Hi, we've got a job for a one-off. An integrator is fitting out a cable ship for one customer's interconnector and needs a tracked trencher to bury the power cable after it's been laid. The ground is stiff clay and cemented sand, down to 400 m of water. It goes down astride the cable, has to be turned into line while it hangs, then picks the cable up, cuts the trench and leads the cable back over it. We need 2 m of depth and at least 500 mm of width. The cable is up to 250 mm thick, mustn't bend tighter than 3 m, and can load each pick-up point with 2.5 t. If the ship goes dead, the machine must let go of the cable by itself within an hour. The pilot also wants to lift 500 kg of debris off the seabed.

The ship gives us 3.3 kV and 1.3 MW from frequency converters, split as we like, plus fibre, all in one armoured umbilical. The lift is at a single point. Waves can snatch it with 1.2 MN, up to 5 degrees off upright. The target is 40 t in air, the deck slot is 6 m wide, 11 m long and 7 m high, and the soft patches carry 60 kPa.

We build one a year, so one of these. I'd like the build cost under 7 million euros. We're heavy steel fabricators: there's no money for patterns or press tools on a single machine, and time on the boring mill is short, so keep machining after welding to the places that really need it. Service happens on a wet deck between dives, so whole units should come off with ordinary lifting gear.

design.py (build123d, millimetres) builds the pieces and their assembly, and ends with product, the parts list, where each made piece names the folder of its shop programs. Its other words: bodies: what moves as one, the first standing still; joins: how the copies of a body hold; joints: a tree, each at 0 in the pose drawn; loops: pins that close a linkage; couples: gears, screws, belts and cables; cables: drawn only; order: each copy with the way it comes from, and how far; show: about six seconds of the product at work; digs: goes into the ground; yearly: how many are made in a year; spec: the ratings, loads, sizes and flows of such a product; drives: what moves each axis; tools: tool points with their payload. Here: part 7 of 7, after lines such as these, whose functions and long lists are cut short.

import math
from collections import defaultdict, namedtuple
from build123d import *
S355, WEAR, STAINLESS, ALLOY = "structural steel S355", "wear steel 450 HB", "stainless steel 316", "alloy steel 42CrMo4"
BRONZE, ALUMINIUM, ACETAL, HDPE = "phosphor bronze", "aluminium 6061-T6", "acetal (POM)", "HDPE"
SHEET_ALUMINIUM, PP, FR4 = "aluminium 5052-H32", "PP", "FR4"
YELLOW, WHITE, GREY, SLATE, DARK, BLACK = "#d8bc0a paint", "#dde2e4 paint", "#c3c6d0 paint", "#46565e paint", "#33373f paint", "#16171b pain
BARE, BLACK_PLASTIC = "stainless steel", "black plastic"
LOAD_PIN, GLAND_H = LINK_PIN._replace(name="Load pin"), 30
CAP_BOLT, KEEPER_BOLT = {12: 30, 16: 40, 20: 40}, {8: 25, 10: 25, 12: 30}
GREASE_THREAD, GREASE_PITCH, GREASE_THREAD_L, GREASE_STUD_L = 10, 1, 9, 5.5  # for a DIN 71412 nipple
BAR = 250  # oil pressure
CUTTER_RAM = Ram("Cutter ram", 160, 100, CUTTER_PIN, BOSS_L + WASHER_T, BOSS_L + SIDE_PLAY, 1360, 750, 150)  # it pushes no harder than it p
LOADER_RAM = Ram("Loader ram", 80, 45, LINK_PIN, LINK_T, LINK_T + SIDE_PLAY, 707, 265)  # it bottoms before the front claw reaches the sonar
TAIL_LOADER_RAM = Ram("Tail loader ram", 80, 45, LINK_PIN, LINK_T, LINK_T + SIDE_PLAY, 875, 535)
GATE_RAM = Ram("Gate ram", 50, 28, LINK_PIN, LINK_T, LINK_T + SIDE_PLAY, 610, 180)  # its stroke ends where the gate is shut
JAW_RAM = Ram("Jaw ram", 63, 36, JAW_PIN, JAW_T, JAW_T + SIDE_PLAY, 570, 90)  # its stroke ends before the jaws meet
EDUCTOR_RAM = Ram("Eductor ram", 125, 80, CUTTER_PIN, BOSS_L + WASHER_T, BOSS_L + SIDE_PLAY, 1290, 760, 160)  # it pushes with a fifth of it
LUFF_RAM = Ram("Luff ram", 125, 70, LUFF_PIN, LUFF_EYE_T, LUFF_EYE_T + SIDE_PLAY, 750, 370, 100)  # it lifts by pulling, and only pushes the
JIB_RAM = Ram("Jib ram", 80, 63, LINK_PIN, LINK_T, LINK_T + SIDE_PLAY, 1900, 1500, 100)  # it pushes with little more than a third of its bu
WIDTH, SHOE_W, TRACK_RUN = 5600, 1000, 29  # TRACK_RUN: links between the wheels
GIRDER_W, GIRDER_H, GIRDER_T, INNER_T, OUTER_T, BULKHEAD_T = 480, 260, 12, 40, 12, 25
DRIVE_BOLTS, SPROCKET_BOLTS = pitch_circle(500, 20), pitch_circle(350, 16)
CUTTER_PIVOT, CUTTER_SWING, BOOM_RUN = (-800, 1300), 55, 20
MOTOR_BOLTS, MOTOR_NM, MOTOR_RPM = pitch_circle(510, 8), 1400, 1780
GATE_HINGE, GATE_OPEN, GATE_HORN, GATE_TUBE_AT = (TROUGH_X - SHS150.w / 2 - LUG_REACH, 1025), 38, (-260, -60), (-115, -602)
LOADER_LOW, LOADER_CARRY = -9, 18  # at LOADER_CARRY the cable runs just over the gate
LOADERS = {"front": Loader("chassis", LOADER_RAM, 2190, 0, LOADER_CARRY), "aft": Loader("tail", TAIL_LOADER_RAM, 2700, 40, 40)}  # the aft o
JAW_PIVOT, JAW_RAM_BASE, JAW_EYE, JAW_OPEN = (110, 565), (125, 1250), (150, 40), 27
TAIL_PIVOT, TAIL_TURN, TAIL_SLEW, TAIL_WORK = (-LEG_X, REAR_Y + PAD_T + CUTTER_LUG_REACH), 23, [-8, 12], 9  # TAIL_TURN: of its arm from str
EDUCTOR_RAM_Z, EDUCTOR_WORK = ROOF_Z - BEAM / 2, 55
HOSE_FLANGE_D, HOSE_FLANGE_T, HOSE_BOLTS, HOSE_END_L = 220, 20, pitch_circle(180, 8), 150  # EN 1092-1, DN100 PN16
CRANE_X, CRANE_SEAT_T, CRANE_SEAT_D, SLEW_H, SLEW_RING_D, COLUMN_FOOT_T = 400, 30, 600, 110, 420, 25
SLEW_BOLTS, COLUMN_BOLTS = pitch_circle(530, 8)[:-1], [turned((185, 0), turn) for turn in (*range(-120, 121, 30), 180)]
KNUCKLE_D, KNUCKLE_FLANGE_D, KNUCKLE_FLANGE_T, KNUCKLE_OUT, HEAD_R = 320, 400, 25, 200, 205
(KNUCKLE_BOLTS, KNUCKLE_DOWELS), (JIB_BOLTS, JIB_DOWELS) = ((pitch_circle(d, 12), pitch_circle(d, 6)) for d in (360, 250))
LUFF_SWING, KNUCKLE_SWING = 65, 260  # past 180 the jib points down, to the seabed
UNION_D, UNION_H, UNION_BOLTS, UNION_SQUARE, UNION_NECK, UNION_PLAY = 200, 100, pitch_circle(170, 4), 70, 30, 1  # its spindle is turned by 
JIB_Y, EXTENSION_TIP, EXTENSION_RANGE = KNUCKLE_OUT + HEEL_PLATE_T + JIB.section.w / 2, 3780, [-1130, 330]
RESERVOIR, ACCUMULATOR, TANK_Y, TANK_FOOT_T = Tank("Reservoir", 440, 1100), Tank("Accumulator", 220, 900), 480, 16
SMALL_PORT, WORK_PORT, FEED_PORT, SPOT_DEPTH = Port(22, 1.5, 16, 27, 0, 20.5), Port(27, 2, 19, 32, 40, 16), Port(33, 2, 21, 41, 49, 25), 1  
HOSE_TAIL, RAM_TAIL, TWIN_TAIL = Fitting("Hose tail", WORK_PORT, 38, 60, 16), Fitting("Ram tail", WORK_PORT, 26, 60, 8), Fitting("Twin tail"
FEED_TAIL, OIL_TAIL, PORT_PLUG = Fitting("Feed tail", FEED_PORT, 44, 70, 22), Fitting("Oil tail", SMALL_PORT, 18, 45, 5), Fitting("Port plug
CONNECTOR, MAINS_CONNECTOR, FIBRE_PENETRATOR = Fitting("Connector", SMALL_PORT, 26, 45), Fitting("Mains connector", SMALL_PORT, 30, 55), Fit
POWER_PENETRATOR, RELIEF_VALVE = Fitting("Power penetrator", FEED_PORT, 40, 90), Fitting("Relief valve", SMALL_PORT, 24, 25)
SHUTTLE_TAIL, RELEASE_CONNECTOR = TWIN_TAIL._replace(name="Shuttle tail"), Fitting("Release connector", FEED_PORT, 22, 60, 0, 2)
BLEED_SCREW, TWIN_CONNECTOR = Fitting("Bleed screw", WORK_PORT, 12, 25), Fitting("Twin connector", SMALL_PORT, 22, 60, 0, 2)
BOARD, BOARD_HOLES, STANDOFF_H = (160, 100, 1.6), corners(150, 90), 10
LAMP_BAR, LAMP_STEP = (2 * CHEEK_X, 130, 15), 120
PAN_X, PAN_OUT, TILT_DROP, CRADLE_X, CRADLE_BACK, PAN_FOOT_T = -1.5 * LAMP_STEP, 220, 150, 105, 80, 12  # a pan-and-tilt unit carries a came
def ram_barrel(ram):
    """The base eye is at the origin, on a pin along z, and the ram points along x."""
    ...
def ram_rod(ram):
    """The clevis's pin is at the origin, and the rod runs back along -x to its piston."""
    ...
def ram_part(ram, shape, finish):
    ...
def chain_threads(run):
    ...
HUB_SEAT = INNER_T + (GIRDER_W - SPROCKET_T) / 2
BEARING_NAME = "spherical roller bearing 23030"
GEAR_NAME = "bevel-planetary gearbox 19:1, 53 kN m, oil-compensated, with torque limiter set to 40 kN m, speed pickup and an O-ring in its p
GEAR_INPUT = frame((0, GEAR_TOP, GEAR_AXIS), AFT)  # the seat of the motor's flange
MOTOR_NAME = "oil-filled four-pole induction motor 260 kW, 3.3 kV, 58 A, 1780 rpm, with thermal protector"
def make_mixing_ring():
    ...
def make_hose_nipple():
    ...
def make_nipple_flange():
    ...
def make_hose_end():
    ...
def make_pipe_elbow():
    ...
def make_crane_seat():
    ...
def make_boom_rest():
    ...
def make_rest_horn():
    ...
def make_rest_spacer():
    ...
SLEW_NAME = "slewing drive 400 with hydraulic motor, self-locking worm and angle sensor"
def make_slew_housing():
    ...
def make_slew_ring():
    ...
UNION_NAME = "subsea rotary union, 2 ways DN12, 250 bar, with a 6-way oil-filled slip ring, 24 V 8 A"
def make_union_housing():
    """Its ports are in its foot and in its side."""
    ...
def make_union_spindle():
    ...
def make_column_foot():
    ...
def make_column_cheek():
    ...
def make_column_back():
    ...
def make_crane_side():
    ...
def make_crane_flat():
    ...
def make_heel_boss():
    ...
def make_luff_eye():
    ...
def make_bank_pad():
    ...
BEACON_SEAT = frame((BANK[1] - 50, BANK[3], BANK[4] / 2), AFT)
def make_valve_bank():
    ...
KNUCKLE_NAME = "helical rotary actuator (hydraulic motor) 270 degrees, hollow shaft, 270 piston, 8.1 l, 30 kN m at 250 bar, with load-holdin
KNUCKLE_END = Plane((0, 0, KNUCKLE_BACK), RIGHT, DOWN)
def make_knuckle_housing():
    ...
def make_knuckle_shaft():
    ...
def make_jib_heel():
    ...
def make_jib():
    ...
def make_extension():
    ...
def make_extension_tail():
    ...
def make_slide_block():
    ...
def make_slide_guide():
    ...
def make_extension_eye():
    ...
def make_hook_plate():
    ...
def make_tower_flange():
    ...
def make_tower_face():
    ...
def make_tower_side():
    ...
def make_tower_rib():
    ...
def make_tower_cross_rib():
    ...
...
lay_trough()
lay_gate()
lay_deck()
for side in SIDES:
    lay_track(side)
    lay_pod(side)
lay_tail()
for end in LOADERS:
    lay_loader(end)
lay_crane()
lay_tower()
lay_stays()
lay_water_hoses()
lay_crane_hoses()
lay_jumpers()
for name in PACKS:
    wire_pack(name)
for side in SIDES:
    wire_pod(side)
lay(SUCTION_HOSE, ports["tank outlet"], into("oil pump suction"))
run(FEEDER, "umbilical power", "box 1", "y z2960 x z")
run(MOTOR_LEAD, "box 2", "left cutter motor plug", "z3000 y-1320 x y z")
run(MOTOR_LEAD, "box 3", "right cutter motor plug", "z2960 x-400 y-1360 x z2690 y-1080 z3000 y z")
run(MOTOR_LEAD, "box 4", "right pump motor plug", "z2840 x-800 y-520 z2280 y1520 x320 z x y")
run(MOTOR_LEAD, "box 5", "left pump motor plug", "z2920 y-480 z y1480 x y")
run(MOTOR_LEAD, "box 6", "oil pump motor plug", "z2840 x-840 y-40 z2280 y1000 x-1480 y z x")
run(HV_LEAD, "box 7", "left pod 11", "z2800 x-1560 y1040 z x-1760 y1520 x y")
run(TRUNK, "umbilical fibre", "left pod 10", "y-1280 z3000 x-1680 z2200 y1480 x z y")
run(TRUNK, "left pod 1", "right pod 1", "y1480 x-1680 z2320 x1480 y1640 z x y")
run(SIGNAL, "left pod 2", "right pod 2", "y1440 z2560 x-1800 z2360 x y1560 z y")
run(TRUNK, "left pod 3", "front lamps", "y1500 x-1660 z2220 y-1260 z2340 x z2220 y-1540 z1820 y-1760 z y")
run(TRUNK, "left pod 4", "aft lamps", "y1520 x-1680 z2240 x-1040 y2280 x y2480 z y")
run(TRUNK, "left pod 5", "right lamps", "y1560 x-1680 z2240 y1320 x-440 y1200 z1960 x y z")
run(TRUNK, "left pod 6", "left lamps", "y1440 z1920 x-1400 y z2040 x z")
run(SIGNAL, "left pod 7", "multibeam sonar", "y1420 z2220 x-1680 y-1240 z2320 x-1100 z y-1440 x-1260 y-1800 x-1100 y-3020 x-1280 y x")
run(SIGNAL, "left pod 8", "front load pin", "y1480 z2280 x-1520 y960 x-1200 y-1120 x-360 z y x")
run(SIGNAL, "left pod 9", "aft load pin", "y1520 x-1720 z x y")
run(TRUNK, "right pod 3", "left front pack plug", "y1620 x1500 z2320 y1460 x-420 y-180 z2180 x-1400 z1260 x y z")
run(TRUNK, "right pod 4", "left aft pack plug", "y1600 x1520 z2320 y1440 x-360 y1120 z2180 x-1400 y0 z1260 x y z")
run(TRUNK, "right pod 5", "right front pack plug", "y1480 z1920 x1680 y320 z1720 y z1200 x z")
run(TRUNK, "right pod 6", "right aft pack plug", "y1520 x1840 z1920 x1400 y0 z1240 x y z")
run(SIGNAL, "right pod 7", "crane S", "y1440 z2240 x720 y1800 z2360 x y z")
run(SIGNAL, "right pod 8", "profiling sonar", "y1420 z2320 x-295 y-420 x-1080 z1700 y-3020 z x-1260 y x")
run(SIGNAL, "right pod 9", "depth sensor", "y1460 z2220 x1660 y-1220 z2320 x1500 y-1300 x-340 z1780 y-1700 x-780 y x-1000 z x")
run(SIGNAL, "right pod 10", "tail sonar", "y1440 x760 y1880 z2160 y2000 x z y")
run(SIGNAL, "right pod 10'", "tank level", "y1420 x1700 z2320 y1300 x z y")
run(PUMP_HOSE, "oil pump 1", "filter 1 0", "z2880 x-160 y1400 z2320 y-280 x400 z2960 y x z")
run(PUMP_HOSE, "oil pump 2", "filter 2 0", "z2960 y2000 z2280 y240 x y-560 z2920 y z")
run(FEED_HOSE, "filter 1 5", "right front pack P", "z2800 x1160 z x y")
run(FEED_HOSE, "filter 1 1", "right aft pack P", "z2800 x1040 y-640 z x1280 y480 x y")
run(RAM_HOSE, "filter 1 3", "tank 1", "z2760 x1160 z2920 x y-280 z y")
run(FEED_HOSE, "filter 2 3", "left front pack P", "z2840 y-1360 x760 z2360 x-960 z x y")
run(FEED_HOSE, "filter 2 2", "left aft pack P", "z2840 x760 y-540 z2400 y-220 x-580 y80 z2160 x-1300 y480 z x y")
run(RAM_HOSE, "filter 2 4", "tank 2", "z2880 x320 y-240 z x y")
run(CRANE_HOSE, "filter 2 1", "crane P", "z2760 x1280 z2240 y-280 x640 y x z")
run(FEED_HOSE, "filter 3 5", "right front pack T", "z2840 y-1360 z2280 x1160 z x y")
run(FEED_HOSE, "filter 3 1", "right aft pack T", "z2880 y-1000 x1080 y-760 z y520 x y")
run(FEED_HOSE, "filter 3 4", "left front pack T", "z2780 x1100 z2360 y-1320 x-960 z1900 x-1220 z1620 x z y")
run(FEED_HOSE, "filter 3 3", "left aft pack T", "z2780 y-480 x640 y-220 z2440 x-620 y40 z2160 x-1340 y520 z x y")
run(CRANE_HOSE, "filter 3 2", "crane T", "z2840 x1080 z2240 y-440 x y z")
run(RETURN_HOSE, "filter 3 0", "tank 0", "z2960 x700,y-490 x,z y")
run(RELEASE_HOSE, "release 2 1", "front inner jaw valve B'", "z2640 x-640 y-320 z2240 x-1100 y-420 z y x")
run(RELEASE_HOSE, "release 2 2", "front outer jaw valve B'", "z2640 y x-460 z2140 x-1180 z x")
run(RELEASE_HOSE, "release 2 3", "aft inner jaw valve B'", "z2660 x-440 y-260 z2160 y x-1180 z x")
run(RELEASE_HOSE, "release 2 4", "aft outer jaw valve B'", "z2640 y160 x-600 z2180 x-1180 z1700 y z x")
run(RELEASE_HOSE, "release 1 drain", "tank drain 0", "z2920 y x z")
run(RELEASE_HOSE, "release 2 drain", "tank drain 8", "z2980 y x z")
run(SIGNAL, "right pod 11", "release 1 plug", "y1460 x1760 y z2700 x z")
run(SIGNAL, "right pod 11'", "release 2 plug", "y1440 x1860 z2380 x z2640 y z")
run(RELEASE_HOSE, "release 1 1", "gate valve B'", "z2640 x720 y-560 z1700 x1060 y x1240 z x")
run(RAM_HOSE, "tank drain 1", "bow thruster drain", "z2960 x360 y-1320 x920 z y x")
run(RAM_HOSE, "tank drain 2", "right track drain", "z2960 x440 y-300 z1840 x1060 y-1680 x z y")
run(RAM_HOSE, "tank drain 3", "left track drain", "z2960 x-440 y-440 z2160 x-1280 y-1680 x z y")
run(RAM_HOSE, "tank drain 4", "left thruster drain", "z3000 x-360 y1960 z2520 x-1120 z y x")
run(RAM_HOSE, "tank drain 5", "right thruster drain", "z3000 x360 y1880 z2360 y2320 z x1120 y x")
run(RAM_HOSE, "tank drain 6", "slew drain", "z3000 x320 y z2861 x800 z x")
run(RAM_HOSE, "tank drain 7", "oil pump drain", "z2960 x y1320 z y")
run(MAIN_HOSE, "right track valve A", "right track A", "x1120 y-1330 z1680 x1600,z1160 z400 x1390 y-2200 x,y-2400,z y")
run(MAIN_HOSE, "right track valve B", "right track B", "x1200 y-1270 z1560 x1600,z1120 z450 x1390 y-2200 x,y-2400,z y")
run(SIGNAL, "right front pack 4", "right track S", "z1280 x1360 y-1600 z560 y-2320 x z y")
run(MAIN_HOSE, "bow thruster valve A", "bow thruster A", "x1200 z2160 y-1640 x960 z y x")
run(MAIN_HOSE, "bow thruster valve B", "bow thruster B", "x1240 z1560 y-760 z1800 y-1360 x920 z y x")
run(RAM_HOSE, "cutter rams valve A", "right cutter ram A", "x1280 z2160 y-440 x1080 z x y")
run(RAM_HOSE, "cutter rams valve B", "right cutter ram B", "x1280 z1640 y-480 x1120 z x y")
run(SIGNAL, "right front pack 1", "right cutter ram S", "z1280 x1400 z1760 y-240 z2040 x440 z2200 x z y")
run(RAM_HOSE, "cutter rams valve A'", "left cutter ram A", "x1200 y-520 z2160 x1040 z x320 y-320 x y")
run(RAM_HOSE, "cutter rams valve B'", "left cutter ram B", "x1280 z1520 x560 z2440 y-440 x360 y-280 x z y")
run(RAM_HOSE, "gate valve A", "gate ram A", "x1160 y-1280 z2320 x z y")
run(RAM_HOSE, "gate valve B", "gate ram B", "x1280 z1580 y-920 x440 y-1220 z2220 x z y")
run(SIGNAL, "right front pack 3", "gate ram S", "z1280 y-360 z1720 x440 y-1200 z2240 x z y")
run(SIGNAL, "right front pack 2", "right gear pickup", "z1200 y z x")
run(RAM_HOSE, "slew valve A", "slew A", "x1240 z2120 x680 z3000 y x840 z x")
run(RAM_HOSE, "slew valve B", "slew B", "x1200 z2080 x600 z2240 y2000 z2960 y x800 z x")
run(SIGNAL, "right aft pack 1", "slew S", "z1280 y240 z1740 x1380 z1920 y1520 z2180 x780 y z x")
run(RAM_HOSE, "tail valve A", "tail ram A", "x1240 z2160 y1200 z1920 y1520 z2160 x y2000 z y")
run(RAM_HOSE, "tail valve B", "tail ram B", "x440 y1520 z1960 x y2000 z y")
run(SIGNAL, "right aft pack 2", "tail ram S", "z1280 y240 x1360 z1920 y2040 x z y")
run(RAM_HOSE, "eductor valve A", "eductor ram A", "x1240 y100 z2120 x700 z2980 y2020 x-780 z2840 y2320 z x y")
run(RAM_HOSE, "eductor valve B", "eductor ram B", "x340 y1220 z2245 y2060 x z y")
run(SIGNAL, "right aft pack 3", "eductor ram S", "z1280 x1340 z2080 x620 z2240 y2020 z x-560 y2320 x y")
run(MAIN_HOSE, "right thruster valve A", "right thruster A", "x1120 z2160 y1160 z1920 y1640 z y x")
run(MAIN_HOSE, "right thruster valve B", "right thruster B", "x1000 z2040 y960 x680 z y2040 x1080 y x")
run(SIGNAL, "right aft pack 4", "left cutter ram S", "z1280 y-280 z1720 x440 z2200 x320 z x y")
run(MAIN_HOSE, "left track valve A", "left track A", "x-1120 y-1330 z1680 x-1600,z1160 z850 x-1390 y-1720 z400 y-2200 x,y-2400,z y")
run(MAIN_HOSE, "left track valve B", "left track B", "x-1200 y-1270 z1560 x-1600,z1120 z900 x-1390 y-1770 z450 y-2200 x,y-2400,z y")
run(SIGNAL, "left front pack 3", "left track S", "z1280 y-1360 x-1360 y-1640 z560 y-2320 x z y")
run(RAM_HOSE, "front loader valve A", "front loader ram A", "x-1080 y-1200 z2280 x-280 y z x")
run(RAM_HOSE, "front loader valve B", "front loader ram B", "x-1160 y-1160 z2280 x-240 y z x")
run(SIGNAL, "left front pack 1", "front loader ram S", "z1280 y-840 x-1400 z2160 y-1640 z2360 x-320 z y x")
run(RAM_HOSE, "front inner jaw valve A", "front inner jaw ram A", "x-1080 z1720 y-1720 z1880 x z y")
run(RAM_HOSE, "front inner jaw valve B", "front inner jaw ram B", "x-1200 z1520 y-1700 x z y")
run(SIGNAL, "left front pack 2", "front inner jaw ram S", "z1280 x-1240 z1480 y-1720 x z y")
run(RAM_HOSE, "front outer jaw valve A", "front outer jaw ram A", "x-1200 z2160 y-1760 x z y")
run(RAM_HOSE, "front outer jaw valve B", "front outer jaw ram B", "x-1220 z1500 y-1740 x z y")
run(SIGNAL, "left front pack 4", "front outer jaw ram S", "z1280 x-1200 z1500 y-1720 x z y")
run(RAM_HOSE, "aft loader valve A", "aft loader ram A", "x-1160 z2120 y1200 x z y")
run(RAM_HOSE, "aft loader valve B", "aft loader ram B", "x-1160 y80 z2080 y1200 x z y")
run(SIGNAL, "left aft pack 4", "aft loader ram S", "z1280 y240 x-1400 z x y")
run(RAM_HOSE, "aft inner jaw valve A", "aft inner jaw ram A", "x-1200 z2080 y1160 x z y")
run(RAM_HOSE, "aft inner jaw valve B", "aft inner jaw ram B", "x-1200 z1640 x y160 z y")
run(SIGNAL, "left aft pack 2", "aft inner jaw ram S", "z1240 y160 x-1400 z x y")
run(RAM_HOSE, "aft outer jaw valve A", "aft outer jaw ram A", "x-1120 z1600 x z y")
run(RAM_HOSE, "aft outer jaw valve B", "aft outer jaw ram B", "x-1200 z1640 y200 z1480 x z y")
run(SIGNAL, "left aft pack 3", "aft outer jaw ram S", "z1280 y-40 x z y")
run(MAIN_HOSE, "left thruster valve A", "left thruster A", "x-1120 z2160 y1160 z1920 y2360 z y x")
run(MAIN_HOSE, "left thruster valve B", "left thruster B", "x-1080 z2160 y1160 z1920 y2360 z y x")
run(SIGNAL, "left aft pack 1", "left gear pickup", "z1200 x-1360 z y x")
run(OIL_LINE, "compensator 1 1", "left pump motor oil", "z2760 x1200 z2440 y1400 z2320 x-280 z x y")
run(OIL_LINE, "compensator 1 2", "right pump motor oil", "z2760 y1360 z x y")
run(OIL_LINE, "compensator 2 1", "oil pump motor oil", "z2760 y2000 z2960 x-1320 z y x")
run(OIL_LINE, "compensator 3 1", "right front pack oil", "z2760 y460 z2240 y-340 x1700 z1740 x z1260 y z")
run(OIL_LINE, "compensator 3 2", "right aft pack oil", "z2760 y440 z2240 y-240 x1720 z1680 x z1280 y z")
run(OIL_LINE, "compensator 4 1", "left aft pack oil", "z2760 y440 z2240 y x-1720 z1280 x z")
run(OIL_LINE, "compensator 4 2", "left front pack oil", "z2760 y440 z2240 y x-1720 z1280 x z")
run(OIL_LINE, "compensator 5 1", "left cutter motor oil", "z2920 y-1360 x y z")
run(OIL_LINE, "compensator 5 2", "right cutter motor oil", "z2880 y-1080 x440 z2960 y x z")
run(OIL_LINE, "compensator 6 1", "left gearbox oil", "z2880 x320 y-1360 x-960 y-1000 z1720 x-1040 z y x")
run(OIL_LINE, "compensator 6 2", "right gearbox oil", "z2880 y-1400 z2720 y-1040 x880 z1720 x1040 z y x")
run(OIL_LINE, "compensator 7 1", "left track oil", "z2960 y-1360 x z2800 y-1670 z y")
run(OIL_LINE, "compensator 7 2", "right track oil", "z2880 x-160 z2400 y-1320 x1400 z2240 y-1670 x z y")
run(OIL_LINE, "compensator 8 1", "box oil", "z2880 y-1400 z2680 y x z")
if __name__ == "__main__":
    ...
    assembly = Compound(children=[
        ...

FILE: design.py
        *copies("Mixing ring", make_mixing_ring()),  # Mixing ring
        *copies("Hose nipple", make_hose_nipple()),  # Hose nipple
        *copies("Nipple flange", make_nipple_flange()),  # Nipple flange
        *copies("Hose end", make_hose_end()),  # Hose end
        *copies("Pipe elbow", make_pipe_elbow()),  # Pipe elbow
        *copies("Crane seat", make_crane_seat()),  # Crane seat
        *copies("Boom rest", make_boom_rest()),  # Boom rest
        *copies("Rest horn", make_rest_horn()),  # Rest horn
        *copies("Rest spacer", make_rest_spacer()),  # Rest spacer
        *copies("Slew housing", make_slew_housing()),  # Slew housing
        *copies("Slew ring", make_slew_ring()),  # Slew ring
        *copies("Union housing", make_union_housing()),  # Union housing
        *copies("Union spindle", make_union_spindle()),  # Union spindle
        *copies("Column foot", make_column_foot()),  # Column foot
        *copies("Column cheek", make_column_cheek()),  # Column cheek
        *copies("Column back", make_column_back()),  # Column back
        *copies("Crane side", make_crane_side()),  # Crane side
        *copies("Crane flat", make_crane_flat()),  # Crane flat
        *copies("Heel boss", make_heel_boss()),  # Heel boss
        *copies("Luff eye", make_luff_eye()),  # Luff eye
        *copies("Bank pad", make_bank_pad()),  # Bank pad
        *copies("Valve bank", make_valve_bank()),  # Valve bank
        *copies("Knuckle housing", make_knuckle_housing()),  # Knuckle housing
        *copies("Knuckle shaft", make_knuckle_shaft()),  # Knuckle shaft
        *copies("Jib heel", make_jib_heel()),  # Jib heel
        *copies("Jib", make_jib()),  # Jib
        *copies("Extension", make_extension()),  # Extension
        *copies("Extension tail", make_extension_tail()),  # Extension tail
        *copies("Slide block", make_slide_block()),  # Slide block
        *copies("Slide guide", make_slide_guide()),  # Slide guide
        *copies("Extension eye", make_extension_eye()),  # Extension eye
        *copies("Hook plate", make_hook_plate()),  # Hook plate
        *copies("Tower flange", make_tower_flange()),  # Tower flange
        *copies("Tower face", make_tower_face()),  # Tower face
        *copies("Tower side", make_tower_side()),  # Tower side
        *copies("Tower rib", make_tower_rib()),  # Tower rib
        *copies("Tower cross rib", make_tower_cross_rib()),  # Tower cross rib
        *copies("Tower top", make_tower_top()),  # Tower top
        *copies("Lift tube", make_lift_tube()),  # Lift tube
        *copies("Lift cap", make_lift_cap()),  # Lift cap
        *copies("Lift lug", make_lift_lug()),  # Lift lug
        *copies("Funnel rib", make_funnel_rib()),  # Funnel rib
        *copies("Funnel throat", make_funnel_throat()),  # Funnel throat
        *copies("Funnel petal", make_funnel_petal()),  # Funnel petal
        *copies("Funnel rim", make_funnel_rim()),  # Funnel rim
        *copies("Pad eye", make_pad_eye()),  # Pad eye
        *copies("Umbilical stool", make_umbilical_stool()),  # Umbilical stool
        *copies("Stool flange", make_stool_flange()),  # Stool flange
        *copies("Stool rib", make_stool_rib()),  # Stool rib
        *copies("Umbilical termination", make_umbilical_termination()),  # Umbilical termination
        *copies("Bend stiffener", make_bend_stiffener()),  # Bend stiffener
        *copies("Umbilical", make_umbilical()),  # Umbilical
        *copies("Umbilical float", make_umbilical_float()),  # Umbilical float
        *copies("Water pump casing", make_water_pump_casing()),  # Water pump casing
        *copies("Water pump impeller", make_water_pump_impeller()),  # Water pump impeller
        *copies("Oil pump casing", make_oil_pump_casing()),  # Oil pump casing
        *copies("Oil pump shaft", make_oil_pump_shaft()),  # Oil pump shaft
        *copies("Motor saddle", make_motor_saddle()),  # Motor saddle
        *copies("Reservoir", make_tank(RESERVOIR)),  # Reservoir
        *copies("Accumulator", make_tank(ACCUMULATOR)),  # Accumulator
        *copies("Oil filter", make_oil_filter()),  # Oil filter
        *copies("Compensator", make_compensator()),  # Compensator
        *copies("Junction box", make_junction_box()),  # Junction box
        *copies("Pack mount", make_pack_mount()),  # Pack mount
        *copies("Manifold", make_manifold()),  # Manifold
        *copies("Valve", make_valve()),  # Valve
        *copies("Release valve", make_release_valve()),  # Release valve
        *copies("Valve screw", make_cap_screw(6, 40)),  # Valve screw
        *copies("Hose tail", make_fitting(HOSE_TAIL)),  # Hose tail
        *copies("Ram tail", make_fitting(RAM_TAIL)),  # Ram tail
        *copies("Twin tail", make_fitting(TWIN_TAIL)),  # Twin tail
        *copies("Shuttle tail", make_fitting(SHUTTLE_TAIL)),  # Shuttle tail
        *copies("Feed tail", make_fitting(FEED_TAIL)),  # Feed tail
        *copies("Oil tail", make_fitting(OIL_TAIL)),  # Oil tail
        *copies("Port plug", make_fitting(PORT_PLUG)),  # Port plug
        *copies("Bleed screw", make_fitting(BLEED_SCREW)),  # Bleed screw
        *copies("Connector", make_fitting(CONNECTOR)),  # Connector
        *copies("Twin connector", make_fitting(TWIN_CONNECTOR)),  # Twin connector
        *copies("Mains connector", make_fitting(MAINS_CONNECTOR)),  # Mains connector
        *copies("Release connector", make_fitting(RELEASE_CONNECTOR)),  # Release connector
        *copies("Fibre penetrator", make_fitting(FIBRE_PENETRATOR)),  # Fibre penetrator
        *copies("Power penetrator", make_fitting(POWER_PENETRATOR)),  # Power penetrator
        *copies("Relief valve", make_fitting(RELIEF_VALVE)),  # Relief valve
        *copies("Can flange", make_can_flange()),  # Can flange
        *copies("Can O-ring", make_can_o_ring()),  # Can O-ring
        *copies("Can", make_can()),  # Can
        *copies("Can floor", make_can_floor()),  # Can floor
        *copies("Node board", make_node_board()),  # Node board
        *copies("Standoff", make_standoff()),  # Standoff
        *copies("Board screw", make_cap_screw(3, 6)),  # Board screw
        *copies("Pod tube", make_pod_tube()),  # Pod tube
        *copies("Pod ring", make_pod_ring()),  # Pod ring
        *copies("Pod nose cap", make_pod_nose_cap()),  # Pod nose cap
        *copies("Pod plug cap", make_pod_plug_cap()),  # Pod plug cap
        *copies("Pod O-ring", make_pod_o_ring()),  # Pod O-ring
        *copies("Pod rack", make_pod_rack()),  # Pod rack
        *copies("Rack head", make_rack_head()),  # Rack head
        *copies("Rack foot", make_rack_foot()),  # Rack foot
        *copies("Rack runner", make_rack_runner()),  # Rack runner
        *copies("Transformer", make_rack_unit(UNIT_H["Transformer"])),  # Transformer
        *copies("Power supply", make_rack_unit(UNIT_H["Power supply"])),  # Power supply
        *copies("Insulation monitor", make_rack_unit(UNIT_H["Insulation monitor"])),  # Insulation monitor
        *copies("Multiplexer", make_rack_unit(UNIT_H["Multiplexer"])),  # Multiplexer
        *copies("Controller", make_rack_unit(UNIT_H["Controller"])),  # Controller
        *copies("Gyro", make_rack_unit(UNIT_H["Gyro"])),  # Gyro
        *copies("Release timer", make_rack_unit(UNIT_H["Release timer"])),  # Release timer
        *copies("Fuse unit", make_rack_unit(UNIT_H["Fuse unit"])),  # Fuse unit
        *copies("Pod shelf", make_pod_shelf()),  # Pod shelf
        *copies("Pod guard", make_pod_guard()),  # Pod guard
        *copies("Pod saddle", make_pod_saddle()),  # Pod saddle
        *copies("Pod strap", make_pod_strap()),  # Pod strap
        *copies("Thruster pad", make_thruster_pad()),  # Thruster pad
        *copies("Thruster duct", make_thruster_duct()),  # Thruster duct
        *copies("Propeller", make_propeller()),  # Propeller
        *copies("Lamp bar", make_lamp_bar()),  # Lamp bar
        *copies("Lamp strut", make_lamp_strut()),  # Lamp strut
        *copies("Sonar plate", make_sonar_plate()),  # Sonar plate
        *copies("Lamp", make_sensor(LAMP)),  # Lamp
        *copies("Camera", make_sensor(CAMERA)),  # Camera
        *copies("Pan base", make_pan_base()),  # Pan base
        *copies("Pan head", make_pan_head()),  # Pan head
        *copies("Tilt cradle", make_tilt_cradle()),  # Tilt cradle
        *copies("Splitter", make_sensor(SPLITTER)),  # Splitter
        *copies("Multibeam sonar", make_sensor(SONARS[0])),  # Multibeam sonar
        *copies("Profiling sonar", make_sensor(SONARS[1])),  # Profiling sonar
        *copies("Depth sensor", make_sensor(SONARS[2])),  # Depth sensor
        *copies("Beacon", make_sensor(BEACON)),  # Beacon
        *copies("Leak probe", make_sensor(LEAK_PROBE)),  # Leak probe
        *copies("Pod anode", make_sensor(POD_ANODE)),  # Pod anode
    ])

product = {
    "name": "Tracked seabed cable trencher",
    "yearly": 1,
    "pieces": {
        "Bolt M6x16": {"bought": "ISO4017 M6x16", "finish": BARE},
        "Bolt M8x25": {"bought": "ISO4017 M8x25", "finish": BARE},
        "Bolt M8x30": {"bought": "ISO4017 M8x30", "finish": BARE},
        "Bolt M8x35": {"bought": "ISO4017 M8x35", "finish": BARE},
        "Bolt M10x25": {"bought": "ISO4017 M10x25", "finish": BARE},
        "Bolt M10x55": {"bought": "ISO4017 M10x55", "finish": BARE},
        "Bolt M10x120": {"bought": "ISO4017 M10x120", "finish": BARE},
        "Bolt M12x16": {"bought": "ISO4017 M12x16", "finish": BARE},
        "Bolt M12x20": {"bought": "ISO4017 M12x20", "finish": BARE},
        "Bolt M12x25": {"bought": "ISO4017 M12x25", "finish": BARE},
        "Bolt M12x30": {"bought": "ISO4017 M12x30", "finish": BARE},
        "Bolt M12x45": {"bought": "ISO4017 M12x45", "finish": BARE},
        "Bolt M12x55": {"bought": "ISO4017 M12x55", "finish": BARE},
        "Bolt M12x65": {"bought": "ISO4017 M12x65", "finish": BARE},
        "Bolt M12x180": {"bought": "ISO4017 M12x180", "finish": BARE},
        "Bolt M16x30": {"bought": "ISO4017 M16x30", "finish": BARE},
        "Bolt M16x35": {"bought": "ISO4017 M16x35", "finish": BARE},
        "Bolt M16x40": {"bought": "ISO4017 M16x40", "finish": BARE},
        "Bolt M16x45": {"bought": "ISO4017 M16x45", "finish": BARE},
        "Bolt M16x50": {"bought": "ISO4017 M16x50", "finish": BARE},
        "Bolt M16x60": {"bought": "ISO4017 M16x60", "finish": BARE},
        "Bolt M20x40": {"bought": "ISO4017 M20x40", "finish": DARK},
        "Bolt M20x50": {"bought": "ISO4017 M20x50", "finish": BARE},
        "Bolt M20x55": {"bought": "ISO4017 M20x55", "finish": BARE},
        "Bolt M20x60": {"bought": "ISO4017 M20x60", "finish": BARE},
        "Bolt M20x100": {"bought": "ISO4017 M20x100", "finish": BARE},
        "Bolt M20x200": {"bought": "ISO4017 M20x200", "finish": BARE},
        "Bolt M24x55": {"bought": "ISO4017 M24x55", "finish": BARE},
        "Bolt M24x60": {"bought": "ISO4017 M24x60", "finish": BARE},
        "Bolt M24x75": {"bought": "ISO4017 M24x75", "finish": BARE},
        "Bolt M30x60": {"bought": "ISO4017 M30x60", "finish": BARE},
        "Nut M16": {"bought": "ISO4032 M16", "finish": BARE},
        "Dowel 20x45": {"bought": "ISO2338 20x45", "finish": BARE},
        "Dowel 25x60": {"bought": "ISO2338 25x60", "finish": BARE},
        "Grease nipple": bought("angled grease nipple DIN 71412 C, M10 x 1, stainless", 0.02, BARE, STAINLESS, threads=stud(GREASE_THREAD, GREASE_STUD_L, GREASE_PITCH)),
        "Link pin": made("link_pin", ALLOY, "chrome"),
        "Jaw pin": made("jaw_pin", STAINLESS, BARE),
        "Heel pin": made("heel_pin", ALLOY, "chrome"),
        "Gate pin": made("gate_pin", ALLOY, "chrome"),
        "Luff pin": made("luff_pin", ALLOY, "chrome"),
        "Cutter pin": made("cutter_pin", ALLOY, "chrome"),

        "Lift pin": made("lift_pin", ALLOY, "chrome"),
        "Link pin cap": made("link_pin_cap", STAINLESS, BARE),
        "Jaw pin cap": made("jaw_pin_cap", STAINLESS, BARE),
        "Cutter pin cap": made("cutter_pin_cap", STAINLESS, BARE),
        "Lift pin cap": made("lift_pin_cap", STAINLESS, BARE),
        "Saddle sleeve": bought("collared compression sleeve M12 x 27", 0.03, "stainless steel", "stainless steel 316"),
        "Slide sleeve": bought("collared compression sleeve M12 x 47", 0.05, "stainless steel", "stainless steel 316"),
        "Liner sleeve": bought("collared compression sleeve M16 x 20", 0.04, "stainless steel", "stainless steel 316"),
        "Runner sleeve": bought("collared compression sleeve M8 x 20", 0.02, "stainless steel", "stainless steel 316"),
        "Load pin": bought("subsea load pin 50, 150 kN, 4-20 mA, with a keeper flange, measuring at 53 degrees to its hole", 1.9, BARE, "stainless steel", threads=tapped(12, [(0, 0)], (-Plane.XY).offset(LOAD_PIN.grip), CAP_BOLT[12] - 2)),
        "Thrust washer": bought("self-lubricating thrust washer 80 x 150 x 10", 1.1, "bronze", "phosphor bronze"),
        "Link bush": made("link_bush", BRONZE, "bronze"),
        "Jaw bush": made("jaw_bush", BRONZE, "bronze"),
        "Horn bush": made("horn_bush", BRONZE, "bronze"),
        "Horn boss": made("horn_boss", S355, YELLOW),
        "Pin wiper": bought("pivot wiper 80 x 90 x 5, polyurethane lip in a stainless case", 0.03, BLACK, STAINLESS),
        "Ram lug": made("ram_lug", S355, YELLOW),
        "Cutter ram barrel": ram_part(CUTTER_RAM, ram_barrel, DARK),
        "Cutter ram rod": ram_part(CUTTER_RAM, ram_rod, BARE),
        "Loader ram barrel": ram_part(LOADER_RAM, ram_barrel, YELLOW),
        "Loader ram rod": ram_part(LOADER_RAM, ram_rod, BARE),
        "Tail loader ram barrel": ram_part(TAIL_LOADER_RAM, ram_barrel, YELLOW),
        "Tail loader ram rod": ram_part(TAIL_LOADER_RAM, ram_rod, BARE),
        "Gate ram barrel": ram_part(GATE_RAM, ram_barrel, DARK),
        "Gate ram rod": ram_part(GATE_RAM, ram_rod, BARE),
        "Jaw ram barrel": ram_part(JAW_RAM, ram_barrel, BLACK),
        "Jaw ram rod": ram_part(JAW_RAM, ram_rod, BARE),
        "Eductor ram barrel": ram_part(EDUCTOR_RAM, ram_barrel, DARK),
        "Eductor ram rod": ram_part(EDUCTOR_RAM, ram_rod, BARE),
        "Luff ram barrel": ram_part(LUFF_RAM, ram_barrel, BLACK),
        "Luff ram rod": ram_part(LUFF_RAM, ram_rod, BARE),
        "Jib ram barrel": ram_part(JIB_RAM, ram_barrel, YELLOW),
        "Jib ram rod": ram_part(JIB_RAM, ram_rod, BARE),
        "Track chain": bought("sealed crawler chain, 70 links of 190", 640, BLACK, threads=chain_threads(TRACK_RUN)),
        "Cutter chain": bought("sealed crawler chain, 52 links of 190", 480, BLACK, threads=chain_threads(BOOM_RUN)),
        "Track shoe": made("track_shoe", WEAR, DARK),
        "Track sprocket": made("track_sprocket", WEAR, BLACK),
        "Track inner plate": made("track_inner_plate", S355, YELLOW),
        "Track outer plate": made("track_outer_plate", S355, YELLOW),
        "Track rib": made("track_rib", S355, YELLOW),
        "Track web": made("track_web", S355, YELLOW),
        "Bulkhead": made("bulkhead", S355, YELLOW),
        "Hub cover": made("hub_cover", S355, YELLOW),
        "Roller axle": bought(ROLLER_NAME, 14, BLACK, threads=[t for side in (Plane.XY, -Plane.XY) for t in tapped(24, [(0, 0)], side.offset(GIRDER_W / 2), 60)]),
        "Roller shell": bought(ROLLER_NAME, 24, BLACK),
        "Idler fork": bought(IDLER_NAME, 190, BLACK),
        "Idler wheel": bought(IDLER_NAME, 150, BLACK),
        "Track motor": bought(TRACK_DRIVE_NAME, 250, BLACK),
        "Track hub": bought(TRACK_DRIVE_NAME, 190, BLACK, threads=tapped(20, SPROCKET_BOLTS, Plane.XY.offset(HUB_SEAT), 45)),
        "Anode": bought("aluminium-zinc-indium anode 5 kg", 5, "aluminium", "aluminium"),
        "Leg": made("leg", S355, YELLOW),
        "Rafter": made("rafter", S355, YELLOW),
        "Ridge": made("ridge", S355, YELLOW),
        "Crane ridge": made("crane_ridge", S355, YELLOW),
        "Long beam": made("long_beam", S355, YELLOW),
        "Cross beam": made("cross_beam", S355, YELLOW),
        "Track stub": made("track_stub", S355, YELLOW),
        "Leg pad": made("leg_pad", S355, YELLOW),
        "Deck beam": made("deck_beam", S355, YELLOW),
        "Deck post": made("deck_post", S355, YELLOW),
        "Deck": made("deck", S355, DARK),
        "Tray upstand": made("tray_upstand", S355, DARK),
        "Tank tray": made("tank_tray", S355, DARK),
        "Cheek": made("cheek", S355, YELLOW),
        "Cheek gusset": made("cheek_gusset", S355, YELLOW),
        "Wing stub": made("wing_stub", S355, YELLOW),
        "Wing plate": made("wing_plate", S355, YELLOW),
        "Wing rib": made("wing_rib", S355, YELLOW),
        "Loader wall": made("loader_wall", S355, YELLOW),
        "Tie plate": made("tie_plate", S355, YELLOW),
        "King post": made("king_post", S355, YELLOW),
        "Entry plate": made("entry_plate", S355, YELLOW),
        "Entry rib": made("entry_rib", S355, YELLOW),
        "Motor guard": made("motor_guard", S355, YELLOW),
        "Guard step": made("guard_step", S355, YELLOW),
        "Outrigger": made("outrigger", S355, YELLOW),
        "Outrigger knee": made("outrigger_knee", S355, YELLOW),
        "Beam cap": made("beam_cap", S355, YELLOW),
        "Bowsprit": made("bowsprit", S355, YELLOW),
        "Bowsprit brace": made("bowsprit_brace", S355, YELLOW),
        "Brace doubler": made("brace_doubler", S355, YELLOW),
        "Lower guard": made("lower_guard", S355, YELLOW),
        "Upper guard": made("upper_guard", S355, YELLOW),
        "Guard stay": made("guard_stay", S355, YELLOW),
        "Guard strut": made("guard_strut", S355, YELLOW),
        "Guard post": made("guard_post", S355, YELLOW),
        "Guard bar": made("guard_bar", S355, SLATE),
        "Rail post": made("rail_post", S355, YELLOW),
        "Rail": made("rail", S355, YELLOW),
        "Cross rail": made("cross_rail", S355, YELLOW),
        "Seat web": made("seat_web", S355, YELLOW),
        "Seat bulkhead": made("seat_bulkhead", S355, YELLOW),
        "Seat ramp": made("seat_ramp", S355, YELLOW),
        "Tower seat": made("tower_seat", S355, YELLOW),
        "Bearing ring": made("bearing_ring", S355, YELLOW),
        "Cutter ram lug": made("cutter_ram_lug", S355, YELLOW),
        "Boom arm": made("boom_arm", S355, YELLOW),
        "Arm ring": made("arm_ring", S355, YELLOW),
        "Arm bush": made("arm_bush", BRONZE, "bronze"),
        "Arm wiper": bought("pivot wiper 270 x 290 x 10, polyurethane lip in a stainless case", 0.3, BLACK, STAINLESS),
        "Boom diaphragm": made("boom_diaphragm", S355, YELLOW),
        "Boom flange": made("boom_flange", S355, YELLOW),
        "Boom side": made("boom_side", S355, YELLOW),
        "Boom guide": made("boom_guide", S355, YELLOW),
        "Wear strip": made("wear_strip", WEAR, BLACK),
        "Chain guide": made("chain_guide", WEAR, BLACK),
        "Trunnion": made("trunnion", STAINLESS, BARE),
        "Bearing outer ring": bought(BEARING_NAME, 4.5, "steel"),
        "Bearing inner ring": bought(BEARING_NAME, 3.5, "steel"),
        "Face seal": bought("cassette face seal 165 x 225 x 25", 2.2, BLACK),
        "Seal retainer": made("seal_retainer", STAINLESS, BARE),
        "Bearing shim": bought("laminated shim ring 205 x 224.6, peeled from 6 to suit", 0.15, "steel"),
        "Drive shaft": made("drive_shaft", ALLOY, "blackened steel"),
        "End key": bought("parallel key DIN 6885 A 32 x 18 x 180, 42CrMo4", 0.8, "steel"),
        "Locking assembly": bought("self-centring locking assembly (shaft clamp) 170 x 225 x 134, 60 kN m", 16, "steel"),
        "Cutter hub": made("cutter_hub", ALLOY, BLACK),
        "Hub flange": made("hub_flange", S355, BLACK),
        "Cutter sprocket": made("cutter_sprocket", WEAR, BLACK),
        "Cutter plate": made("cutter_plate", WEAR, BLACK),
        "Pick holder": bought("weld-on holder for 30 mm picks", 1.5, BLACK, "structural steel S355"),
        "Gauge holder": bought("weld-on round holder for 30 mm picks", 1.9, BLACK, "structural steel S355"),
        "Pick": bought("carbide-tipped point-attack pick, 30 mm shank with spring clip", 0.9, "steel"),
        "Gear housing": bought(GEAR_NAME, 470, DARK, threads=tapped(20, MOTOR_BOLTS, Plane(GEAR_INPUT), 40)),
        "Gear output": bought(GEAR_NAME, 70, "steel"),
        "Gear input": bought(GEAR_NAME, 20, "steel"),
        "Motor stator": bought(MOTOR_NAME, 860, DARK),
        "Motor rotor": bought(MOTOR_NAME, 290, "steel"),
        "Front hanger": made("front_hanger", S355, YELLOW),
        "Aft hanger": made("aft_hanger", S355, YELLOW),
        "Hanger foot": made("hanger_foot", S355, YELLOW),
        "Cable trough": made("cable_trough", STAINLESS, BARE),
        "Trough liner": made("trough_liner", PP, BLACK_PLASTIC),
        "Deep bell": made("deep_bell", STAINLESS, BARE),
        "Short bell": made("short_bell", STAINLESS, BARE),
        "Trough rim": made("trough_rim", STAINLESS, BARE),
        "Deep nose": made("deep_nose", STAINLESS, BARE),
        "Short nose": made("short_nose", STAINLESS, BARE),
        "Gate cheek": made("gate_cheek", S355, YELLOW),
        "Gate lever": made("gate_lever", S355, YELLOW),
        "Gate tube": made("gate_tube", S355, YELLOW),
        "Gate floor": made("gate_floor", STAINLESS, BARE),
        "Gate rim": made("gate_rim", STAINLESS, BARE),
        "Gate nose": made("gate_nose", STAINLESS, BARE),
        "Wall lug": made("wall_lug", S355, YELLOW),
        "Tail link side": made("tail_link_side", S355, YELLOW),
        "Tail link flat": made("tail_link_flat", S355, YELLOW),
        "Tail link horn": made("tail_link_horn", S355, YELLOW),
        "Tail head pad": made("tail_head_pad", S355, DARK),
        "Tail head lug": made("tail_head_lug", S355, DARK),
        "Head plate": made("head_plate", S355, DARK),
        "Head web": made("head_web", S355, DARK),
        "Jaw": made("jaw", S355, YELLOW),
        "Jaw bar": made("jaw_bar", S355, YELLOW),
        "Jaw toe": made("jaw_toe", S355, YELLOW),
        "Roller foot": made("roller_foot", S355, YELLOW),
        "Finger axle": made("finger_axle", STAINLESS, BARE),
        "Finger roller": made("finger_roller", ACETAL, BLACK_PLASTIC),
        "Tail pad": made("tail_pad", S355, YELLOW),
        "Tail stub": made("tail_stub", S355, YELLOW),
        "Tail arm": made("tail_arm", S355, DARK),
        "Tail eye": made("tail_eye", S355, DARK),
        "Tail horn": made("tail_horn", S355, DARK),
        "Tail post": made("tail_post", S355, DARK),
        "Fairlead beam": made("fairlead_beam", S355, DARK),
        "Fairlead web": made("fairlead_web", S355, DARK),
        "Fairlead wall": made("fairlead_wall", S355, DARK),
        "Eductor lug": made("eductor_lug", S355, YELLOW),
        "Fork arm": made("fork_arm", S355, YELLOW),
        "Yoke": made("yoke", S355, YELLOW),
        "Pipe keel": made("pipe_keel", S355, YELLOW),
        "Collar saddle": made("collar_saddle", S355, YELLOW),
        "Suction pipe": made("suction_pipe", S355, DARK),
        "Mixing pipe": made("mixing_pipe", S355, YELLOW),
        "Discharge pipe": made("discharge_pipe", S355, YELLOW),
        "Jet collar": made("jet_collar", S355, YELLOW),
        "Suction ring": made("suction_ring", S355, YELLOW),
        "Mixing ring": made("mixing_ring", S355, YELLOW),
        "Hose nipple": made("hose_nipple", S355, YELLOW),
        "Nipple flange": made("nipple_flange", S355, YELLOW),
        "Pipe elbow": bought("butt-weld elbow EN 10253, DN250 x 8, 90 degrees", 31, YELLOW, "structural steel S355"),
        "Hose end": bought("swaged hose end DN100 with EN 1092-1 PN16 flange and its O-ring", 8, BARE, "stainless steel"),
        "Crane seat": made("crane_seat", S355, YELLOW),
        "Boom rest": made("boom_rest", S355, SLATE),
        "Rest horn": made("rest_horn", S355, SLATE),
        "Rest spacer": made("rest_spacer", S355, SLATE),
        "Slew housing": bought(SLEW_NAME, 70, BLACK),
        "Slew ring": bought(SLEW_NAME, 45, BLACK, threads=tapped(16, COLUMN_BOLTS, Plane.XY.offset(SLEW_H), 24)),
        "Union housing": bought(UNION_NAME, 17, BARE, "stainless steel"),
        "Union spindle": bought(UNION_NAME, 5, BARE, "stainless steel"),
        "Column foot": made("column_foot", S355, BLACK),
        "Column cheek": made("column_cheek", S355, BLACK),
        "Column back": made("column_back", S355, SLATE),
        "Crane side": made("crane_side", S355, YELLOW),
        "Crane flat": made("crane_flat", S355, YELLOW),
        "Heel boss": made("heel_boss", S355, YELLOW),
        "Luff eye": made("luff_eye", S355, BLACK),
        "Bank pad": made("bank_pad", S355, YELLOW),
        "Valve bank": bought("crane valve bank, 3 sections, 24 V, with its driver in an oil-filled housing that has its own 1 l compensating bladder", 60, BLACK, "aluminium", threads=tapped(12, [(0, 0)], Plane(BEACON_SEAT), 16)),
        "Knuckle housing": bought(KNUCKLE_NAME, 220, YELLOW, threads=tapped(10, UNION_BOLTS, KNUCKLE_END, 25)),
        "Knuckle shaft": bought(KNUCKLE_NAME, 65, BLACK, threads=tapped(20, JIB_BOLTS, Plane.XY.offset(KNUCKLE_OUT), 38)),
        "Jib heel": made("jib_heel", S355, YELLOW),
        "Jib": made("jib", S355, YELLOW),
        "Extension": made("extension", S355, BLACK),
        "Extension tail": made("extension_tail", S355, BLACK),
        "Slide block": made("slide_block", ACETAL, BLACK_PLASTIC),
        "Slide guide": made("slide_guide", ACETAL, BLACK_PLASTIC),
        "Extension eye": made("extension_eye", S355, YELLOW),
        "Hook plate": made("hook_plate", S355, YELLOW),
        "Tower flange": made("tower_flange", S355, WHITE),
        "Tower face": made("tower_face", S355, WHITE),
        "Tower side": made("tower_side", S355, WHITE),
        "Tower rib": made("tower_rib", S355, WHITE),
        "Tower cross rib": made("tower_cross_rib", S355, WHITE),
        "Tower top": made("tower_top", S355, WHITE),
        "Lift tube": made("lift_tube", S355, WHITE),
        "Lift cap": made("lift_cap", S355, WHITE),
        "Lift lug": made("lift_lug", S355, WHITE),
        "Funnel rib": made("funnel_rib", S355, WHITE),
        "Funnel throat": made("funnel_throat", S355, WHITE),
        "Funnel petal": made("funnel_petal", S355, WHITE),
        "Funnel rim": made("funnel_rim", S355, WHITE),
        "Pad eye": made("pad_eye", S355, YELLOW),
        "Umbilical stool": made("umbilical_stool", S355, YELLOW),
        "Stool flange": made("stool_flange", S355, YELLOW),
        "Stool rib": made("stool_rib", S355, YELLOW),
        "Umbilical termination": bought(UMBILICAL_NAME, 70, "#9aa7a8 paint"),
        "Bend stiffener": bought(UMBILICAL_NAME, 18, "#3d1420 plastic", "TPU"),
        "Umbilical": bought(UMBILICAL_NAME, 45, "black rubber"),
        "Umbilical float": bought(UMBILICAL_NAME, 2, "#d9780f plastic", "HDPE"),
        "Water pump casing": bought(WATER_PUMP_NAME, 530, BARE, "stainless steel", threads=tapped(20, MOTOR_BOLTS, Plane.XY, 36) + tapped(16, HOSE_BOLTS, Plane(WATER_OUT), HOSE_FLANGE_T)),
        "Water pump impeller": bought(WATER_PUMP_NAME, 115, BARE, "stainless steel"),
        "Oil pump casing": bought(OIL_PUMP_NAME, 360, DARK, threads=tapped(20, MOTOR_BOLTS, Plane.XY, 36)),
        "Oil pump shaft": bought(OIL_PUMP_NAME, 60, "steel"),
        "Motor saddle": made("motor_saddle", S355, DARK),
        "Reservoir": bought("spring-compensated oil reservoir 150 l, with 4-20 mA level sensor and nine drain inlets", 290, DARK),
        "Accumulator": bought("subsea piston accumulator 25 l, 250 bar, with feet and a safety block (relief, shut-off and bleed valves)", 130, DARK,
                              threads=tapped(FEED_PORT.d, [(0, 0)], Plane(RELEASE_SEAT), FEED_PORT.thread_l, FEED_PORT.pitch)),
        "Oil filter": bought("high-pressure oil filter, 10 micron, with a six-way head", 40, DARK, threads=stud(16, 19)),
        "Compensator": bought("spring-loaded oil compensator 9 l, 0.5 bar", 16, DARK, "HDPE", threads=stud(16, 19)),
        "Junction box": bought("oil-filled umbilical junction box, 3.3 kV, 6 ways, with earth bar and a 3 A fuse for the transformer", 170, GREY, "stainless steel"),
        "Pack mount": made("pack_mount", S355, YELLOW),
        "Manifold": made("manifold", ALUMINIUM, "#8b9096 paint"),
        "Valve": bought(VALVE_NAME, 7, BLACK),
        "Release valve": bought("subsea leak-free 3/2 seat valve, 250 bar, held shut by a 24 V 0.6 A coil, with a charging check valve and four outlets (spare ones plugged)", 11, BARE, "stainless steel",
                                threads=stud(FEED_PORT.d, RELEASE_STUD_L, FEED_PORT.pitch)),
        "Valve screw": {"bought": "ISO4762 M6x40", "finish": BARE},
        "Hose tail": fitting_part(HOSE_TAIL, "swaged tail for a DN19 hose"),
        "Ram tail": fitting_part(RAM_TAIL, "swaged tail for a DN10 hose"),
        "Twin tail": fitting_part(TWIN_TAIL, "swivel tee with swaged tails for two DN10 hoses"),
        "Shuttle tail": fitting_part(SHUTTLE_TAIL, "ball-seat shuttle tee with swaged tails for a DN10 and a DN6 hose"),
        "Feed tail": fitting_part(FEED_TAIL, "swaged tail for a DN25 hose"),
        "Oil tail": fitting_part(OIL_TAIL, "swaged tail for a DN6 hose"),
        "Port plug": fitting_part(PORT_PLUG, "hexagon plug"),
        "Bleed screw": fitting_part(BLEED_SCREW, "hexagon plug with a bleed screw"),
        "Connector": fitting_part(CONNECTOR, "subsea bulkhead connector with its plug, 60 V 8 A, key A", "black rubber"),
        "Twin connector": fitting_part(TWIN_CONNECTOR, "subsea bulkhead connector with a plug for two leads, 60 V 8 A, key D", "black rubber"),
        "Mains connector": fitting_part(MAINS_CONNECTOR, "subsea bulkhead connector with its plug, 600 V 25 A, key B", "black rubber"),
        "Release connector": fitting_part(RELEASE_CONNECTOR, "subsea bulkhead connector with a plug for two leads, 60 V 8 A, key C", "black rubber"),
        "Fibre penetrator": fitting_part(FIBRE_PENETRATOR, "subsea penetrator, 4 single-mode fibres"),
        "Power penetrator": fitting_part(POWER_PENETRATOR, "subsea penetrator 3.6/6 kV 10 A, moulded to its screened lead", "black rubber"),
        "Relief valve": fitting_part(RELIEF_VALVE, "pod relief valve, opens at 0.3 bar, with vacuum test port"),
        "Can flange": made("can_flange", STAINLESS, BARE),
        "Can O-ring": {"bought": "O-ring 378 x 3 NBR 70", "finish": "black rubber", "material": "rubber NBR"},
        "Can": made("can", STAINLESS, BARE),
        "Can floor": made("can_floor", STAINLESS, BARE),
        "Node board": made("node_board", FR4, "green plastic"),
        "Standoff": bought("hexagon standoff M3 x 10, male and female", 0.002, "brass", "brass", threads=stud(3, 4) + tapped(3, [(0, 0)], Plane.XY.offset(STANDOFF_H), 7)),
        "Board screw": {"bought": "ISO4762 M3x6", "finish": BARE},
        "Pod tube": made("pod_tube", ALUMINIUM, GREY),
        "Pod ring": made("pod_ring", ALUMINIUM, GREY),
        "Pod nose cap": made("pod_nose_cap", ALUMINIUM, "#4b4b54 paint"),
        "Pod plug cap": made("pod_plug_cap", ALUMINIUM, "#4b4b54 paint"),
        "Pod O-ring": {"bought": "O-ring 388 x 7 NBR 90", "finish": "black rubber", "material": "rubber NBR"},
        "Pod rack": made("pod_rack", SHEET_ALUMINIUM, "aluminium"),
        "Rack head": made("rack_head", SHEET_ALUMINIUM, "aluminium"),
        "Rack foot": made("rack_foot", SHEET_ALUMINIUM, "aluminium"),
        "Rack runner": made("rack_runner", PP, BLACK_PLASTIC),
        "Transformer": bought("instrument transformer 3.3 kV to 230 V, 5 kVA, with a 25 A breaker", 42, DARK),
        "Power supply": bought("power supply 230 V to 24 V, 40 A", 4, "aluminium", "aluminium"),
        "Insulation monitor": bought("line insulation monitor, 230 V", 2, GREY, "aluminium"),
        "Multiplexer": bought("fibre multiplexer with network switch and video encoders, 24 V", 3, "aluminium", "aluminium"),
        "Controller": bought("programmable controller with stop relay, 24 V", 2.5, GREY, "aluminium"),
        "Gyro": bought("fibre-optic gyrocompass with pitch and roll, 24 V", 5, "blue paint", "aluminium"),
        "Release timer": bought("24 V 7 Ah buffer battery with charger, fuse and 30 minute off-delay timer", 7, GREY, "aluminium"),
        "Fuse unit": bought("24 V distribution unit with data terminals and 12 current-limiting electronic fuses, set 1 to 7 A, remotely switched and reset", 2, GREY, "aluminium"),
        "Pod shelf": made("pod_shelf", S355, YELLOW),
        "Pod guard": made("pod_guard", S355, YELLOW),
        "Pod saddle": made("pod_saddle", HDPE, BLACK_PLASTIC),
        "Pod strap": bought("pipe clip DN450 (saddle clamp), stainless with an insulating lining, 80 x 5", 4, BLACK, "stainless steel"),
        "Thruster pad": made("thruster_pad", S355, YELLOW),
        "Thruster duct": bought(THRUSTER_NAME, 62, BLACK, "aluminium"),
        "Propeller": bought(THRUSTER_NAME, 10, BARE, "stainless steel"),
        "Lamp bar": made("lamp_bar", S355, BLACK),
        "Lamp strut": made("lamp_strut", S355, YELLOW),
        "Sonar plate": made("sonar_plate", S355, YELLOW),
        "Lamp": bought("dimmable subsea LED lamp, 24 V 40 W", 1.1, BARE, "aluminium", threads=stud(12, 13)),
        "Camera": bought("low-light subsea camera, 24 V 4 W", 1.3, BLACK, "aluminium", threads=stud(12, 13)),
        "Pan base": bought(PAN_TILT_NAME, 2.6, BLACK, "aluminium"),
        "Pan head": bought(PAN_TILT_NAME, 2.2, BLACK, "aluminium"),
        "Tilt cradle": bought(PAN_TILT_NAME, 0.9, BLACK, "aluminium", threads=tapped(12, CRADLE_SEATS.values(), Plane.XY.offset(-CRADLE_BACK), LAMP_BAR[2])),
        "Splitter": bought("oil-filled splitter box, 6 ways", 1.2, BLACK, "aluminium", threads=stud(12, 13)),
        "Multibeam sonar": bought("2D multibeam imaging sonar, 24 V 25 W", 4.5, BLACK, "aluminium", threads=stud(12, 13)),
        "Profiling sonar": bought("profiling sonar, 24 V 10 W", 3.5, BLACK, "aluminium", threads=stud(12, 13)),
        "Depth sensor": bought("quartz depth sensor, 24 V", 1.2, BARE, "stainless steel", threads=stud(12, 13)),
        "Beacon": bought("acoustic positioning transponder, with its own battery", 1.5, BLACK, "aluminium", threads=stud(12, 13)),
        "Leak probe": bought("water leak probe, two-wire, 24 V, 4-20 mA", 0.1, BLACK_PLASTIC, "acetal (POM)", threads=stud(12, 13)),
        "Pod anode": bought("zinc stud anode 1.5 kg", 1.5, "aluminium", "zinc", threads=stud(12, 13)),
    },
    "bodies": bodies,
    "joins": joins,
    "joints": joints,
    "loops": loops,
    "couples": couples,
    "drives": drives,
    "tools": tools,
    # Supply, all from the ship through the umbilical; its hard-wired stops and the insulation monitor trip the ship's breakers, and so cut every drive.
    # 3.3 kV, 5 x 58 A: the ship's frequency converters, set to hold the total at 1.3 MW, through the junction box (ways 2 to 6) to the two cutter motors and three pump motors; 3 x 16 mm2 each, and a pilot pair by which the thermal protector trips the converter.
    # 3.3 kV, 1.5 A: way 7, by a screened lead and its own penetrator, to the transformer in the left pod. 230 V, 22 A, on connectors of their own key: from there to the three power supplies and the insulation monitor.
    # 24 V, 40 A, left pod, each on an electronic fuse of its own: multiplexer with node board (4 A), multibeam sonar (2 A), and four splitters (7 A each) with 12 lamps, 8 cameras and 2 pan-and-tilt units.
    # The fibre ends on the multiplexer, and a data lead joins the pods. No fuse is set above the connectors' 8 A, and each limits its current, so that a shorted lead leaves the rail up.
    # 24 V, 2 x 40 A, right pod, fused likewise: controller with gyro and node board (4 A), two profiling sonars and depth sensor (2 A each) and, through the stop relay, one trunk (7 A, RS-485) to each valve pack and to the crane's bank.
    # 24 V, 1.2 A, from the release timer's fused battery and past the stop relay: a lead to each of the two release valves holds it shut. At a stop all other valves centre, and the claws and the gate keep the cable.
    # Each accumulator keeps its 12 l between a check valve and that seat valve, apart from the spools. After 30 minutes dead, or on the pilot's command, the seats open,
    # and the oil goes by its own hoses and the shuttles to the rod sides of the jaws (left, 0.9 l) and of the gate (right, 0.3 l). On deck the accumulators are shut off and bled.
    # Each pack's node board drives four valves (1.2 A each) and reads four 4-20 mA sensors: the rams' strokes, the slew angle, and the speed of the tracks and of the cutter.
    # Each pod's node board reads two leak probes, the left one the loaders' load pins too, and the right one the reservoir's level; their outputs are spare. The bank reads the crane's luff, knuckle and extension.
    # Oil, 250 bar, 2 x 267 l/min: one pump for the right packs (two thrusters, 226), one for the left packs and the crane. A centred valve drains A and B, and so applies the track's brake.
    # The pump and every oil motor have a case drain to the reservoir. The 3.3 kV motors, the junction box, the gear cases and the cans each have compensators of their own; that of the crane's bank is built in.
    # Each lead carries an earth core, from the umbilical's through the junction box to every motor, pod and can.
    "cables": cables,
    "order": order,

    "digs": [*bodies["cutter boom"], *bodies["nose wheel"], *bodies["eductor"]],
    "show": [
        {"move": {"bow thruster": 720, "right thruster": 720, "left thruster": 720, "oil pump": 720, "gate": GATE_OPEN, "aft loader lift": -LOADERS["aft"].rise, "crane extension": EXTENSION_RANGE[0]}, "seconds": 1},
        {"move": {**{f"{end} {hand} jaw": JAW_OPEN for end in LOADERS for hand in ("inner", "outer")}, "crane knuckle": 120}, "seconds": 0.8},
        {"move": {**{f"{end} loader lift": LOADER_CARRY - loader.rise for end, loader in LOADERS.items()}, "crane luff": LUFF_SWING, "front camera tilt": -10}, "seconds": 0.8},
        {"move": {"gate": 0, "crane slew": 50, "front camera pan": 20, "aft camera pan": -10, "aft camera tilt": 20}, "seconds": 0.5},
        {"move": {"cutter swing": CUTTER_SWING, "cutter chain": 360, "crane luff": 0, "crane knuckle": 240}, "seconds": 1.3},
        {"move": {"eductor swing": EDUCTOR_WORK, "cutter chain": 720, "right pump": 720, "left pump": 720, "crane extension": EXTENSION_RANGE[1]}, "seconds": 0.9},
        {"move": {"tail slew": TAIL_WORK, "right track": 180, "left track": 180, "cutter chain": 1260}, "seconds": 1.2, "steady": True},
    ],
    "spec": {
        "grams": 40_000_000,
        "size": [WIDTH, 10000, None],
        "volts": 3300,
        "watts": 1_300_000,
        "ip": 68,
        "flows": flows,
        "loads": [{"on": "Lift pin-1", "newtons": 1_200_000, "way": [0, 0, 1]}, {"in": "Manifold-1", "bar": BAR}],  # a snatch of 3 g in the waves
    },
}
